We supply fittings to makers of tool cases, cosmetic cases and small chests. They want a small toggle latch in two halves, one screwed to the box and one to the lid, that pulls the lid down and keeps it shut.

1. Volume: 500,000 sets a year.
2. Price: at most 0.35 euro a set ex works, without screws and tooling.
3. Room, latch shut: at most 20 mm on the lid and 35 mm on the box, measured from the joint; at most 35 mm wide and 12 mm high. Lids are shallow.
4. Mass: at most 25 g a set without screws.
5. Draw: the lid comes in by at least 6 mm as the lever goes from upright to flat.
6. Holding: 150 N pulling lid and box apart must neither release the latch nor leave a permanent set.
7. Hand force: 5 to 30 N at the lever's tip, to close and to open. Below 5 N it would open when knocked.
8. Abuse: people force an open lever. After 30 N at its tip against its open stop, the latch must still work.
9. Life: 5,000 closings, indoors and in car boots, with damp hands. It must keep a bright, mirror-like look without visible rust.
10. Mounting: flat, flush walls of wood or metal-skinned board. Each half takes two 3 mm countersunk wood screws to DIN 7997, head 5.6 mm, which the case maker buys. The wall gets screw holes only, no recesses.
11. Fitting: case makers fit it to a finished case with hand tools. Cases vary, so the method must absorb ordinary differences between sets.

We are a general hardware maker. We have die casting, turning, welding, presses with our own toolroom, moulding, wire and spring forming, heading, heat treatment, painting and plating. Local suppliers cover strip, bar, wire, fasteners and castings.

# The design

**What the latch has to carry**

1. Two load cases govern. One is the 150 N that pulls the lid away. The other is the peak pull at each closing, as the linkage passes its dead centre. The second turns out larger, and it comes back at every closing.

2. The lever goes on the box. The lid gives 20 mm, and a lever long enough for a light hand needs about 30 mm. The lid gets only a fixed keeper.

**Pulling the lid and staying shut**

3. The latch locks by geometry, without a catch or return spring. Three centres set it, measured from the base half's joint edge and the case wall:
   - lever pivot: 8.5 mm back, 7.5 mm up
   - link pivot in the lever: 10.4 mm behind the lever pivot and 1.3 mm below it
   - link's seat on the keeper: 8.7 mm beyond the edge, 5.9 mm up

   Shut, the link pivot lies 2.2 mm below the line through the other two, so the pull presses the lever down. Dead centre is 12° before the stop.

4. The finger works at 22 mm and the link at 10.5 mm, a ratio of 2.10. With the link at 9.7 mm the lever would go about 5% lighter, but the lid would come in by only 5.7 mm, 0.3 mm short. A longer crank draws further but takes more hand force.

5. The link must also be the spring. A pressed strip link with two 3 × 0.8 mm legs, 27 mm long, has a stiffness of 2 × 2.4 × 210,000 / 27 = 37,300 N/mm. It gives 0.004 mm at 150 N, so it would need a separate spring, which the price does not favour. A wire loop bends at its corners and gives enough by itself.

6. The loop is 2.2 mm C45 wire, hard drawn to 1000 MPa, with proof stress taken as 800 MPa. I estimate 250 MPa in its corners for each 100 N, so 375 MPa at 150 N. In 1.6 mm wire this rises by (2.2/1.6)³ = 2.6, to 975 MPa, and the loop would stay bent.

7. The loop is 27.21 mm between centres. With 0.25 mm of play taken up, it is stretched 0.27 mm at dead centre and 0.12 mm when shut. I estimate the whole latch at 1000 to 1100 N/mm on a rigid case. That gives up to 300 N at the peak, about 750 MPa in the corners, and about 120 N shut.

**Holding the crossbar on the keeper**

8. With the lever upright, the loop pulls up to 26° above level and could ride off a plain wall. The keeper's rear wall is therefore pressed in below a lip. The flank above the seat leans 30°, so it holds the crossbar without help from friction. The lip overhangs the seat by 0.6 mm.

9. The pull lands near the ends of the rear wall, where the edges of the side walls back it.

**Standing on a wall without recesses**

10. Bracket and keeper are separate channels, 15 mm wide, with tabs clinched under their plates. Cheeks lanced up from the base plate would save a piece. They would leave a window in the loaded sheet at the joint, and no roof to tie the cheeks or stop the open lever.

11. Clinched tabs need depth. Under a flat plate they would lift it off the case, so both plates are drawn shells 2.6 mm high. The sheet takes 0.8 mm and the folded tab 0.8 mm, which leaves 1.0 mm above the wall.

12. The side tabs' slot play lies on the side where the pull cannot use it up. These tabs already bear on the loaded edges.

**Steel, thickness and shine for the price**

13. Plates, bracket, keeper and lever are DC01 strip with bright nickel and chrome. Stainless strip would also stay bright, but it costs more. Thickness is 0.8 mm, and 1 mm for the lever. Strip half as thick again would take the set from 18 g to about 26 g, over the limit.

14. The pivot pin alone is stainless 304. Its tail is rolled over after the other pieces are plated, and a coat on it would crack. At 2 mm it sees 300 / (2 × 3.14) = 48 MPa in shear.

**Making 500,000 sets**

- **Plates:** blanked from coil, drawn, trimmed and pierced. This asks for one thickness and rounded rims. Slots are pierced after drawing, to keep their places.
- **Bracket:** progressive die, with 0.9 mm reliefs where the bends end.
- **Keeper:** blanked with notched corners, then three walls and the closed top corners formed in one die. The rear wall stays upright until its tab is in the plate; a cam then presses in the seat.
- **Lever:** blanked, formed as a channel open at the front, trimmed, and pierced from both sides after forming so that the holes line up. The loop's holes leave only about 0.2 mm below the inside of the back, so the die inserts there will wear.
- **Loop:** wire former, one bend radius for all corners, ends left spread.
- **Pin:** cold headed with a hollow tail.
- **Bought in:** strip and wire only. The case maker supplies the screws.

**Assembly**

1. Clinch the bracket into the base plate and plate the two together.
2. Enter the keeper in its plate, press in the seat, clinch the tabs and plate the two together.
3. Set the plated loop's ends at the lever's holes and close them by bowing the crossbar, so that no corner is bent after plating.
4. Lower the lever between the cheeks with the loop swung clear, and push in the pin.
5. Roll the pin's tail to a depth stop, so that the lever still swings.

**Fitting to a case that is never quite the same**

Screw the base half on. With the case shut, hook the loop and hold the lever 29° up, its tip 10.6 mm higher than shut. Draw the keeper half snug and clamp it. Unhook the loop, which covers the holes, then drill and screw. Differences between sets now go into the gap between the plates, nominally 0.5 mm, and not into the loop's stretch.

**Check against the brief**

1. Volume: not shown. Every piece comes from press, wire or heading tools, but the hours for pressing, plating and assembling 500,000 sets must still be worked out.
2. Price: not costed. Material, press work, plating and assembly must be added up against the 0.35 euro before release. Plated low-carbon strip, clinched joints and a loop that doubles as the spring serve it.
3. Room: met. About 15 mm on the lid, 31 mm on the box to the lever's tip, 31 mm wide, 10.2 mm high.
4. Mass: met, 18 g.
5. Draw: met, about 6.2 mm. With the lever upright, the link pivot is 9.8 mm behind the joint edge and 11.97 mm above the seat. The loop with its play, 27.46 mm, then reaches √(27.46² − 11.97²) = 24.71 mm forward, and the lid stands 24.71 − 9.8 − 8.68 = 6.23 mm off. The further stretch that points 7 and 11 ask of the loop comes off this. There is room for about 0.2 mm of it; beyond that the crank must grow again.
6. Holding: to be tested. I estimate 137 MPa behind the keeper's seat at 150 N, against a yield of 200 MPa. That margin is just under 1.5. The 300 N peak of closing on a rigid case would make it 274 MPa, over yield. The softer loop of point 11 must therefore keep its peak below 150 × 200 / 137 = 219 N, or the keeper needs stronger steel. On a rigid case the first closing beds tabs and seat in by about 0.03 mm.
7. Hand force: **missed** on soft cases, otherwise to be tested. Shut, the pull passes 1.4 mm below the lever pivot, so opening starts at about 120 × 1.4 / 22 = 8 N before friction. I estimate 11 N with friction on a new, rigid case, and less once bedded in. Closing peaks about 10° before dead centre, at 201 × 1.09 / 22 = 10 N before friction. Wood may halve both, close to the 5 N limit, and a softer case would fall below. The height at which the lever is held for fitting must be found by trial for each kind of case, higher on soft ones, to give the loop more stretch; too high on a rigid case, it would bend the loop.
8. Abuse: to be tested. 30 × 22 / 2.7 = 244 N lands on the edge of the bracket's roof, which will probably mark slightly.
9. Life and look: to be tested. The loop's corners reach about 750 MPa at each closing on a rigid case, close to the 800 MPa proof stress; the new loop of point 11 must stay further below the proof stress of its own wire. Rust is open too: the coat can wear through where the crossbar rubs on the keeper, and crack where it is bowed after plating. The nickel's thickness must be specified, then proved by a corrosion test after 5,000 closings.
10. Mounting: met for the screw sizes and the flat wall; the tightening is to be tested. The collars of the screw holes end 1 mm above the wall, so the screws clamp the plates on their rims and must be tightened lightly. In the keeper plate the screw heads may stand 0.35 mm proud.
11. Fitting: **missed**, and still to be tested. There is no adjuster, so the window is narrow. A drilling error of 0.15 mm can leave some latches without tension, though still locking. The loop must become thinner spring wire, softer and stretched further, sized so that 0.15 mm either way neither bends it nor lets the lever open below 5 N. Such wire must be baked after plating against hydrogen embrittlement. Whether drilling and holding the lever by hand keep within 0.15 mm together must be tried.

The model below still has the stiff loop and one fitting height for every case. Both hold up its release, as each leaves a point of the brief unmet.

design.py (build123d, millimetres) builds the pieces and their assembly, and ends with product, the parts list, where each made piece names the folder of its shop programs. Its other words: bodies: what moves as one, the first standing still; joins: how the copies of a body hold; joints: a tree, each at 0 in the pose drawn; after: joints that move first; holds_by: the pair that keeps a setting, or hand, or load; stops: copies that meet at the end of a range; order: each copy with the way it comes from, and how far; show: about six seconds of the product at work; stands: false if it is held, hung or bolted down; mounted: what a wall, door or bench holds; set: formed after fitting; comes_out: pulls right out; part_of: the larger machine; yearly: how many are made in a year; spec: the ratings, loads, sizes and flows of such a product.

FILE: design.py
"""Over-centre case latch with a wire loop: a base half for the box, a keeper half for the lid."""
from math import asin, copysign, cos, degrees, dist, isclose, pi, radians, sin, tan

from build123d import *


T = 0.8
EDGE_R = 0.4  # corners of punched outlines
FAR = 30  # tool shapes run out this far

# Plates: drawn shells. Each half has x = 0 at its joint edge.
PLATE_W, PLATE_H, RIM_R = 31, 2.6, 1.4
BASE_L, KEEPER_PLATE_L, GAP = 24, 14.5, 0.5
CORNER_R, JOINT_CORNER_R = 3, 2.2
SCREW_Y = 10.7
DISH_R, COLLAR_Z = 0.9, 1  # each dish ends in a short collar, as long as the plunged metal gives
# x, dish, hole: 90 degree dishes for four 3 mm countersunk wood screws to DIN 7997, head 5.6
BASE_SCREWS, KEEPER_SCREWS = (-13.3, 6, 4), (7.3, 5.6, 3.5)

# Bracket and keeper: channels of one section, tabbed into the plates
CHANNEL_W, CHANNEL_H, BEND_R = 15, 9.1, 0.6
OUTER_R = BEND_R + T
BEND_Z, ROOF_Y = CHANNEL_H - OUTER_R, CHANNEL_W / 2 - OUTER_R  # where the bends begin
RELIEF_W = 0.9  # notches where the bends end
TAB_W, SLOT_PLAY, SLOT_R = 3, 0.2, 0.2
CLINCH_L, CLINCH_R = 1.2, 0.2  # the tabs are folded inward under the plate
TAB_L = T + CLINCH_L - 2 * CLINCH_R + pi / 2 * (CLINCH_R + T / 2)
BRACKET_TABS = (-7.8, -3)
BRACKET_ROOF, CHEEK_R, CHEEK_TOP, CHEEK_FRONT_R = -5.6, 2.4, 9.5, 1.6
PIVOT_X, PIVOT_Z, RIVET_HOLE = -8.5, 7.5, 2.1
KEEPER_TAB = 3.5
REAR_TAB_W = 8  # a third tab holds the keeper's rear wall down
LIP_X, SEAT_R, UNDERCUT = 7.7, 1.2, 30  # the rear wall is pressed in under a lip to the loop's seat
RAMP = 12
BED = 0.02  # the seat is pressed home on the side walls' edges, which back it against the loop's pull
SEAT_EDGE_R = 0.3  # the crossbar's corners bear on the rear wall's rounded ends
DRAW_UP = 0.2  # pressing the seat lifts the rear wall's foot off the plate
KEEPER_ROOF = LIP_X - OUTER_R
KEEPER_WALL = [(KEEPER_ROOF, BEND_Z), (KEEPER_ROOF, PLATE_H, EDGE_R)]  # the side wall's rear edge
SEAT_X = KEEPER_ROOF + T - BED
LIP_APEX = KEEPER_ROOF + OUTER_R * tan(radians(45 + UNDERCUT / 2))
KINK_REACH = SEAT_R / cos(radians(UNDERCUT + RAMP) / 2)
KINK_X = SEAT_X + SEAT_R - KINK_REACH * cos(radians(UNDERCUT - RAMP) / 2)
KINK_Z = CHANNEL_H - (LIP_APEX - KINK_X) / tan(radians(UNDERCUT))
SEAT_Z = KINK_Z - KINK_REACH * sin(radians(UNDERCUT - RAMP) / 2)
RAMP_Z = KINK_Z - (LIP_X - KINK_X) / tan(radians(RAMP))
TAB_Y = (CHANNEL_W - T) / 2
# Slots (x, y, the tab's room): the side tabs' play lies away from the joint, so that the pull cannot shift them.
# The rear slot leaves 0.3 behind its tab for the wall's springback.
BASE_SLOTS = [(x - SLOT_PLAY / 2, y, TAB_W, T) for x in BRACKET_TABS for y in (-TAB_Y, TAB_Y)]
KEEPER_SLOTS = [*((KEEPER_TAB + SLOT_PLAY / 2, y, TAB_W, T) for y in (-TAB_Y, TAB_Y)),
                (LIP_X - T / 2 + SLOT_PLAY / 2, 0, T + SLOT_PLAY, REAR_TAB_W)]

# Lever: its origin is the pivot
LEVER_T, LEVER_W, LEVER_R = 1, 13, 1.4
PIVOT_HOLE, CRANK_X, CRANK_Z, CRANK_HOLE = 2.2, -10.4, -1.3, 2.4
HUMP_R, HUMP_ANGLE, BACK_Z, BACK_R = 2.7, 35, 1.7, 2
SHOULDER, SCOOP, KNEE = (-12.9, 0.9, 1.8), (-15.5, -6.1, 3), (-20.4, -0.5, 2.5)  # x, z, radius
TIP_X, TIP_ANGLE, TIP_R, TONGUE_EDGE = -22, 25, 1.2, 1.1
HEEL_X, TOE_X, WALL_R = -12.2, -6, 4  # the side walls' feet are the stop on the base plate
FOOT_Z = PLATE_H + 0.05 - PIVOT_Z  # with room for the trimmed edge and the plating
STEP_X, NOTCH_Z = -14, -3.4  # notch between side wall and scoop
NOSE_ANGLE, NOSE_X, NOSE_Z, NOSE_R = 50, 2.4, -2.3, 2.2  # the hump ends on a slope, and the channel is open below it
RIB_Y, RIB_R, RIB_H = 2.8, 1.8, 0.5
BACK_RIB, SCOOP_RIB = (-10.9, -8.8), (-17.9, -15.1)  # x of the centres of their ends

# Pivot pin: a semi-tubular rivet, solid where it is sheared
PIN_D, PIN_BORE, ROLL_D, ROLL_H, ROLL_R = 2, 1.4, 2.8, 0.4, 0.3
HEAD_D, HEAD_H, HEAD_R, BORE_FLOOR = 3, 0.6, 0.5, CHANNEL_W - T / 2

# Loop: its origin is the middle between its ends. It is the latch's spring, at about 1100 N/mm on a rigid case.
# The base half is screwed on first. The keeper half is placed hooked and drawn snug, with the lever lifted by FIT_LIFT; it is clamped there,
# unhooked to bare its holes, and screwed on. The pieces' scatter and plating then change the gap between the plates, not the loop's stretch.
FIT_LIFT = 29  # the lever's tip stands 10.6 higher than shut
WIRE_D, LOOP_W, LOOP_R = 2.2, 19.2, 2.4
PIVOT, CRANK = (PIVOT_X, 0, PIVOT_Z), (PIVOT_X + CRANK_X, 0, PIVOT_Z + CRANK_Z)
SEAT = (GAP + SEAT_X + WIRE_D / 2, 0, SEAT_Z)  # the crossbar's centre, hooked
PLAY = (RIVET_HOLE - PIN_D + PIVOT_HOLE - PIN_D + CRANK_HOLE - WIRE_D) / 2  # three clearances lie in the pull
FIT_CRANK = Vector(PIVOT) + Vector(CRANK_X, 0, CRANK_Z).rotate(Axis.Y, FIT_LIFT)
LOOP_L = (Vector(SEAT) - FIT_CRANK).length - PLAY  # just taut at FIT_LIFT, it stays stretched past dead centre down to the stop
LEG_L = LOOP_L - 2 * LOOP_R
STUB_L = 3.5  # the ends stay through the lever's walls when the loop shifts and the pull spreads its legs
BOW_ANGLE = 8  # the crossbar is bowed outward
BOW_R = LOOP_R + (LOOP_W / 2 - LOOP_R) / sin(radians(BOW_ANGLE))
BOW_RISE = (BOW_R - LOOP_R) * (1 - cos(radians(BOW_ANGLE)))
LOOP_DROOP = degrees(asin((PIVOT_Z + CRANK_Z - WIRE_D / 2) / (LOOP_L + BOW_RISE)))  # folded back, it lies on the case

# Motion
LEVER_OPEN, LOOP_BACK, LOOP_SWING, LID_AJAR, LID_AWAY = 121, -19, 198.6, 3, 15
PULL, FINGER = 150, 30  # rated newtons


def rounded(corners):
    """A face through corners (u, v) or (u, v, radius)."""
    with BuildSketch(mode=Mode.PRIVATE) as outline:
        with BuildLine():
            Polyline(*(c[:2] for c in corners), close=True)
        make_face()
        for u, v, radius in (c for c in corners if len(c) == 3):
            fillet(outline.vertices().sort_by_distance((u, v))[0], radius)
    return outline.sketch


def plate_form(length, screw_x, dish_d, hole_d, inset=0, bottom=0):
    """The solid under a plate's outer face, or under the face that lies inset below it."""
    joint, y, top = copysign(inset, length), PLATE_W / 2 - inset, PLATE_H - inset
    mouth, collar = dish_d / 2 + inset * tan(pi / 8), hole_d / 2 + inset
    with BuildPart(mode=Mode.PRIVATE) as dish:
        with BuildSketch(Plane.XZ):
            add(rounded([(0, top), (mouth, top), (collar, top - mouth + collar, DISH_R - inset), (collar, COLLAR_Z), (0, COLLAR_Z)]))
        revolve(axis=Axis.Z)
    with BuildPart() as form:
        with BuildSketch(Plane.XY.offset(bottom)):
            add(rounded([(joint, -y, JOINT_CORNER_R - inset), (length - joint, -y, CORNER_R - inset),
                         (length - joint, y, CORNER_R - inset), (joint, y, JOINT_CORNER_R - inset)]))
        extrude(amount=top - bottom, dir=(0, 0, 1))
        with Locations((screw_x, -SCREW_Y), (screw_x, SCREW_Y)):
            add(dish.part, mode=Mode.SUBTRACT)
        fillet([wire.edge() for wire in form.faces().sort_by(Axis.Z)[-1].inner_wires()], DISH_R - inset)
        fillet(form.faces().sort_by(Axis.Z)[-1].outer_wire().edges(), RIM_R - inset)
    return form.part


def plate(length, screws, slots):
    with BuildPart() as shell:
        add(plate_form(length, *screws))
        add(plate_form(length, *screws, T), mode=Mode.SUBTRACT)
        with BuildSketch(Plane.XY.offset(PLATE_H)):
            for x, y, along, across in slots:
                with Locations((x, y)):
                    RectangleRounded(along + SLOT_PLAY, across + SLOT_PLAY, SLOT_R)
        extrude(amount=-T, mode=Mode.SUBTRACT)
    return shell.part


def make_base_plate():
    return plate(-BASE_L, BASE_SCREWS, BASE_SLOTS)


def make_keeper_plate():
    return plate(KEEPER_PLATE_L, KEEPER_SCREWS, KEEPER_SLOTS)


def bracket_wall():
    """The cheek's corners (x, z, radius), from the roof's rear edge round the pivot to the foot."""
    relief, low, rear = BRACKET_ROOF - RELIEF_W, BEND_Z - RELIEF_W / 2, PIVOT_X - CHEEK_R
    return [(BRACKET_ROOF, BEND_Z), (BRACKET_ROOF, low, EDGE_R), (relief, low, EDGE_R),
            (relief, CHEEK_TOP, CHEEK_FRONT_R), (rear, CHEEK_TOP, CHEEK_R), (rear, PLATE_H, EDGE_R)]


def tab_section(outer, clinched, spare=0):
    """A tab under a wall whose outer face lies at outer: folded inward, or still straight."""
    inner, under = outer - T, PLATE_H - T
    folded = [(outer, under - T, CLINCH_R + T), (inner - CLINCH_L, under - T), (inner - CLINCH_L, under), (inner, under, CLINCH_R)]
    straight = [(outer, PLATE_H - TAB_L - spare), (inner, PLATE_H - TAB_L - spare)]
    return rounded([(inner, PLATE_H), (outer, PLATE_H), *(folded if clinched else straight)])


def tab_corners(part):
    return [edge for edge in part.edges() if edge.center().Z < PLATE_H - T and isclose(edge.length, T)]


def channel(wall, tabs, clinched):
    """An inverted channel on its tabs."""
    outer, inner = CHANNEL_W / 2, CHANNEL_W / 2 - T
    with BuildPart() as part:
        with BuildSketch(Plane.YZ):  # roof and bend
            add(rounded([(0, CHANNEL_H), (outer, CHANNEL_H, OUTER_R), (outer, PLATE_H),
                         (inner, PLATE_H), (inner, CHANNEL_H - T, BEND_R), (0, CHANNEL_H - T)]))
            split(bisect_by=Plane.XZ.offset(-BEND_Z), keep=Keep.BOTTOM)
        extrude(amount=wall[0][0], dir=(1, 0, 0))
        with BuildSketch(Plane.XZ.offset(-outer)):  # side wall
            add(rounded([*wall, (0, PLATE_H, EDGE_R), (0, BEND_Z)]))
        extrude(amount=T, dir=(0, -1, 0))
        with BuildSketch(*(Plane.YZ.offset(x) for x in tabs)):
            add(tab_section(outer, clinched))
        extrude(amount=TAB_W / 2, both=True)
        fillet(tab_corners(part), EDGE_R)
        mirror(about=Plane.XZ)
    return part.part


def make_bracket(clinched=True):
    with BuildPart() as bracket:
        add(channel(bracket_wall(), BRACKET_TABS, clinched))
        with BuildSketch(Plane.XZ), Locations((PIVOT_X, PIVOT_Z)):
            Circle(RIVET_HOLE / 2)
        extrude(amount=CHANNEL_W, both=True, mode=Mode.SUBTRACT)
    return bracket.part


def make_keeper(clinched=True):
    """A cap with closed top corners. It is pressed with an upright rear wall, which gets its seat before the tabs are clinched."""
    bends = [(LIP_APEX, CHANNEL_H), (KINK_X, KINK_Z), (LIP_X, RAMP_Z)] if clinched else [(LIP_X, CHANNEL_H)]
    y, ear, foot = CHANNEL_W / 2, BEND_Z - RELIEF_W, PLATE_H + DRAW_UP * clinched
    with BuildPart() as keeper:
        with BuildSketch(Plane.XZ):  # lip and rear wall
            with BuildLine():
                FilletPolyline((0, CHANNEL_H), *bends, (LIP_X, PLATE_H), radius=(OUTER_R, SEAT_R, OUTER_R)[:len(bends)])
                offset(amount=T, side=Side.RIGHT)
            make_face()
        extrude(amount=y, both=True)
        edges = keeper.faces().filter_by(lambda face: face.normal_at().X > 0.5).edges().group_by(Axis.Y)
        fillet(edges[0] + edges[-1], SEAT_EDGE_R)
        with BuildSketch(Plane.YZ):  # its outline: a relief under each corner, and the foot beside the tab
            add(rounded([(ROOF_Y, FAR), (ROOF_Y, ear, EDGE_R), (y, ear, EDGE_R), (y, foot, EDGE_R), (REAR_TAB_W / 2, foot),
                         (REAR_TAB_W / 2, 0), (FAR, 0), (FAR, FAR)]))
            mirror(about=Plane.YZ)
        extrude(amount=FAR, both=True, mode=Mode.SUBTRACT)
        with Locations(Pos(KEEPER_ROOF, ROOF_Y, BEND_Z), Pos(KEEPER_ROOF, -ROOF_Y, BEND_Z) * Rot(Z=-90)):  # corners
            Sphere(OUTER_R, arc_size1=0, arc_size3=90, align=Align.MIN)
            Sphere(BEND_R, arc_size1=0, arc_size3=90, align=Align.MIN, mode=Mode.SUBTRACT)
        with BuildSketch(Plane.XZ):
            add(tab_section(LIP_X, clinched, DRAW_UP))
        extrude(amount=REAR_TAB_W / 2, both=True)
        fillet(tab_corners(keeper), EDGE_R)
        add(channel(KEEPER_WALL, [KEEPER_TAB], clinched))
    return keeper.part


def lever_profile(inset=0):
    """The lever's back seen from the side: nose, hump, shoulder, scoop and tip, run out and closed well below."""
    flank, nose = radians(HUMP_ANGLE), radians(NOSE_ANGLE)
    lean, reach = (nose - flank) / 2, HUMP_R / cos((nose + flank) / 2)
    apex_x, apex_z, front = reach * sin(lean), reach * cos(lean), 2 * HUMP_R
    run_out = KNEE[1] + (KNEE[0] + FAR) * tan(radians(TIP_ANGLE))
    with BuildSketch(mode=Mode.PRIVATE) as profile:
        add(rounded([(front, -FAR / 2, BACK_R), (front, apex_z - (front - apex_x) * tan(nose), BACK_R), (apex_x, apex_z, HUMP_R),
                     (apex_x - (apex_z - BACK_Z) / tan(flank), BACK_Z, BACK_R),
                     SHOULDER, SCOOP, KNEE, (-FAR, run_out, BACK_R), (-FAR, -FAR / 2, BACK_R)]))
        if inset:
            offset(amount=-inset)
    return profile.sketch


def lever_rib(span, inset):
    """A round bead with domed ends that follows the back between two x."""
    line = (Plane.XZ * lever_profile(RIB_R - RIB_H)).edges()
    ends = [max((p for e in line for p in e.find_intersection_points(Axis((x, 0, 0), (0, 0, 1)))), key=lambda p: p.Z) for x in span]
    path = line.sort_by_distance(ends[0])[0].trim(*ends)
    caps = [Plane(path @ u, x_dir=(0, 1, 0), z_dir=way * (path % u)) for u, way in ((0, -1), (1, 1))]
    with BuildPart(mode=Mode.PRIVATE) as rib:
        with BuildSketch(caps[0]):
            Circle(RIB_R - inset)
        sweep(path=path)
        with Locations(*caps):
            Sphere(RIB_R - inset, arc_size1=0, align=(Align.CENTER, Align.CENTER, Align.MIN))
    return rib.part


def lever_form(inset=0):
    """The solid under the lever's outer face, or under the face that lies inset below it."""
    ribs = [lever_rib(span, inset) for span in (BACK_RIB, SCOOP_RIB)]
    with BuildPart() as form:
        with BuildSketch(Plane.XZ):
            add(lever_profile(inset))
        extrude(amount=LEVER_W / 2 - inset, both=True)
        fillet(form.faces().filter_by(Axis.Y).edges(), LEVER_R - inset)
        with GridLocations(0, 2 * RIB_Y, 1, 2):
            add(ribs)
    return form.part


def make_lever():
    y = LEVER_W / 2
    with BuildPart() as lever:
        add(lever_form())
        add(lever_form(LEVER_T), mode=Mode.SUBTRACT)
        with BuildSketch(Plane.XZ):  # trim under the tongue and along the side walls, and both pairs of holes
            add(lever_profile(TONGUE_EDGE))
            add(rounded([(HEEL_X, -FAR), (HEEL_X, NOTCH_Z, EDGE_R), (STEP_X, NOTCH_Z), (STEP_X, FAR), (FAR, FAR), (FAR, -FAR)]), mode=Mode.SUBTRACT)
            add(rounded([(-FAR, -FAR), (-FAR, FOOT_Z), (TOE_X, FOOT_Z, WALL_R), (NOSE_Z, NOSE_Z, WALL_R),
                         (NOSE_X, NOSE_Z, NOSE_R), (NOSE_X, FAR), (FAR, FAR), (FAR, -FAR)]))
            Circle(PIVOT_HOLE / 2)
            with Locations((CRANK_X, CRANK_Z)):
                Circle(CRANK_HOLE / 2)
        extrude(amount=LEVER_W, both=True, mode=Mode.SUBTRACT)
        with BuildSketch():  # trim of the tip
            add(rounded([(FAR, -y), (FAR, y), (TIP_X, y, TIP_R), (TIP_X, -y, TIP_R)]))
        extrude(amount=FAR, both=True, mode=Mode.INTERSECT)
    return lever.part


def make_loop(spread=0):
    """The wire former leaves the crossbar flatter, and each leg spread by that angle; the legs are then closed into the lever."""
    angle = BOW_ANGLE - spread
    radius = BOW_R * BOW_ANGLE / angle
    with BuildPart() as loop:
        with BuildLine() as path:
            bow = CenterArc((radius - LOOP_L - BOW_RISE, 0), radius, 180 - angle, 2 * angle)
            corner = JernArc(bow @ 1, bow % 1, LOOP_R, 90 - BOW_ANGLE)
            leg = PolarLine(corner @ 1, LEG_L, direction=corner % 1)
            heel = JernArc(leg @ 1, leg % 1, LOOP_R, 90)
            stub = PolarLine(heel @ 1, STUB_L, direction=heel % 1)
            mirror([corner, leg, heel, stub], about=Plane.XZ)
        with BuildSketch(Plane(stub @ 1, z_dir=stub % 1)):
            Circle(WIRE_D / 2)
        sweep(path=path.wire())
    return loop.part


def make_pivot_pin():
    r, bore, end = PIN_D / 2, PIN_BORE / 2, CHANNEL_W + ROLL_H
    with BuildPart() as pin:
        with BuildSketch(Plane.XZ):
            add(rounded([(0, -HEAD_H), (HEAD_D / 2, -HEAD_H, HEAD_R), (HEAD_D / 2, 0), (r, 0), (r, CHANNEL_W), (ROLL_D / 2, CHANNEL_W),
                         (ROLL_D / 2, end, ROLL_R), (bore, end, ROLL_R), (bore, BORE_FLOOR, ROLL_R), (0, BORE_FLOOR)]))
        revolve(axis=Axis.Z)
    return pin.part


def hooked(lift):
    """The joints' values with the lever lifted so far and the crossbar behind the keeper, drawing the lid."""
    crank = Vector(PIVOT) + Vector(CRANK_X, 0, CRANK_Z).rotate(Axis.Y, lift)
    slope = asin((crank.Z - SEAT_Z) / LOOP_L)
    lid = crank.X + LOOP_L * cos(slope) - SEAT[0]
    return {"lever": lift, "loop": 180 + LOOP_DROOP + degrees(slope) - lift, "lid": max(-GAP, min(lid, LID_AJAR))}


if __name__ == "__main__":
    assembly = Compound(children=[
        Location((0, 0, 0)) * make_base_plate(),  # Base plate-1
        Location((0, 0, 0)) * make_bracket(),  # Bracket-1
        Location((PIVOT_X, CHANNEL_W / 2, PIVOT_Z), (90, 0, 0)) * make_pivot_pin(),  # Pivot pin-1
        Location(PIVOT) * make_lever(),  # Lever-1
        Location(CRANK, (0, -LOOP_DROOP, 0)) * make_loop(),  # Loop-1
        Location((GAP, 0, 0)) * make_keeper_plate(),  # Keeper plate-1
        Location((GAP, 0, 0)) * make_keeper(),  # Keeper-1
    ])

product = {
    "name": "Toggle latch with wire loop and keeper plate",
    "yearly": 500000,
    "pieces": {
        "Base plate": {"folder": "base_plate", "material": "steel DC01", "finish": "chrome"},
        "Bracket": {"folder": "bracket", "material": "steel DC01", "finish": "chrome", "set": True},
        "Pivot pin": {"folder": "pivot_pin", "material": "stainless steel 304", "finish": "stainless steel", "set": True},
        "Lever": {"folder": "lever", "material": "steel DC01", "finish": "chrome"},
        "Loop": {"folder": "loop", "material": "steel C45", "finish": "chrome", "set": True},  # wire as drawn: 1000 MPa tensile, 800 proof
        "Keeper plate": {"folder": "keeper_plate", "material": "steel DC01", "finish": "chrome"},
        "Keeper": {"folder": "keeper", "material": "steel DC01", "finish": "chrome", "set": True},
    },
    "bodies": {"box half": ["Base plate-1", "Bracket-1", "Pivot pin-1"], "lever": ["Lever-1"], "loop": ["Loop-1"],
               "lid half": ["Keeper plate-1", "Keeper-1"]},
    # The tabs of bracket and keeper are folded over, not upset
    "joins": [["Bracket-1", "Base plate-1", "stake"], ["Pivot pin-1", "Bracket-1", "stake"], ["Keeper-1", "Keeper plate-1", "stake"]],
    "joints": [
        # Unhooked, the lever swings freely; hooked, the loop's pull holds it past dead centre on its stop
        {"name": "lever", "type": "hinge", "on": "box half", "moves": "lever", "at": PIVOT, "axis": [0, 1, 0],
         "range": [0, LEVER_OPEN], "holds_by": "hand"},
        # The range with the lever shut; at 0 the loop lies on the case. With the lever lifted it falls further back
        {"name": "loop", "type": "hinge", "on": "lever", "moves": "loop", "at": CRANK, "axis": [0, 1, 0],
         "range": [LOOP_BACK, LOOP_SWING], "after": {"lid": LID_AWAY}, "holds_by": "hand"},
        {"name": "lid", "type": "slide", "on": "box half", "moves": "lid half", "at": [GAP, 0, 0], "axis": [1, 0, 0],
         "range": [-GAP, LID_AWAY], "comes_out": True},
    ],
    "stops": [{"joint": "lever", "at": 0, "between": ["Lever-1", "Base plate-1"]},
              {"joint": "lever", "at": LEVER_OPEN, "between": ["Lever-1", "Bracket-1"]},
              *({"joint": "loop", "at": end, "between": ["Loop-1", "Base plate-1"]} for end in (LOOP_BACK, LOOP_SWING)),
              {"joint": "lid", "at": -GAP, "between": ["Keeper plate-1", "Base plate-1"]}],
    "order": [
        {"put": ["Base plate-1"]},
        {"put": ["Bracket-1"], "from": [0, 0, 1], "travel": 10},
        {"group": "lever and loop", "steps": [{"put": ["Lever-1"]}, {"put": ["Loop-1"], "from": [-1, 0, 0], "travel": 20}]},
        {"put": ["@lever and loop"], "from": [0, 0, 1], "travel": 15},
        {"put": ["Pivot pin-1"], "from": [0, 1, 0], "travel": 20},
        {"group": "lid half", "steps": [{"put": ["Keeper plate-1"]}, {"put": ["Keeper-1"], "from": [0, 0, 1], "travel": 10}]},
        {"put": ["@lid half"], "from": [1, 0, 0], "travel": 10},
    ],
    "show": [
        {"move": {"lever": 90, "loop": 30, "lid": LID_AJAR}, "seconds": 1.3},
        {"move": hooked(90), "seconds": 1.3},
        *({"move": hooked(lift), "seconds": 0.3, "steady": True} for lift in range(80, -1, -10)),
        {"move": hooked(0), "seconds": 0.7},
    ],
    "stands": False, "mounted": ["Base plate-1", "Keeper plate-1"], "part_of": "case with a hinged lid",

    "spec": {"size": [None, PLATE_W, 10], "grams": 18,
             "mates": [[copy, f"holes {2 * SCREW_Y}"] for copy in ("Base plate-1", "Keeper plate-1")],
             "loads": [{"on": "Keeper-1", "newtons": PULL, "way": [-1, 0, 0], "at": [GAP + SEAT_X, 0, SEAT_Z]},
                       {"on": "Loop-1", "newtons": PULL, "way": [-cos(radians(LOOP_DROOP)), 0, -sin(radians(LOOP_DROOP))]},
                       {"on": "Pivot pin-1", "newtons": PULL, "way": [1, 0, 0]},
                       {"joint": "lever", "newtons": FINGER}]},
}
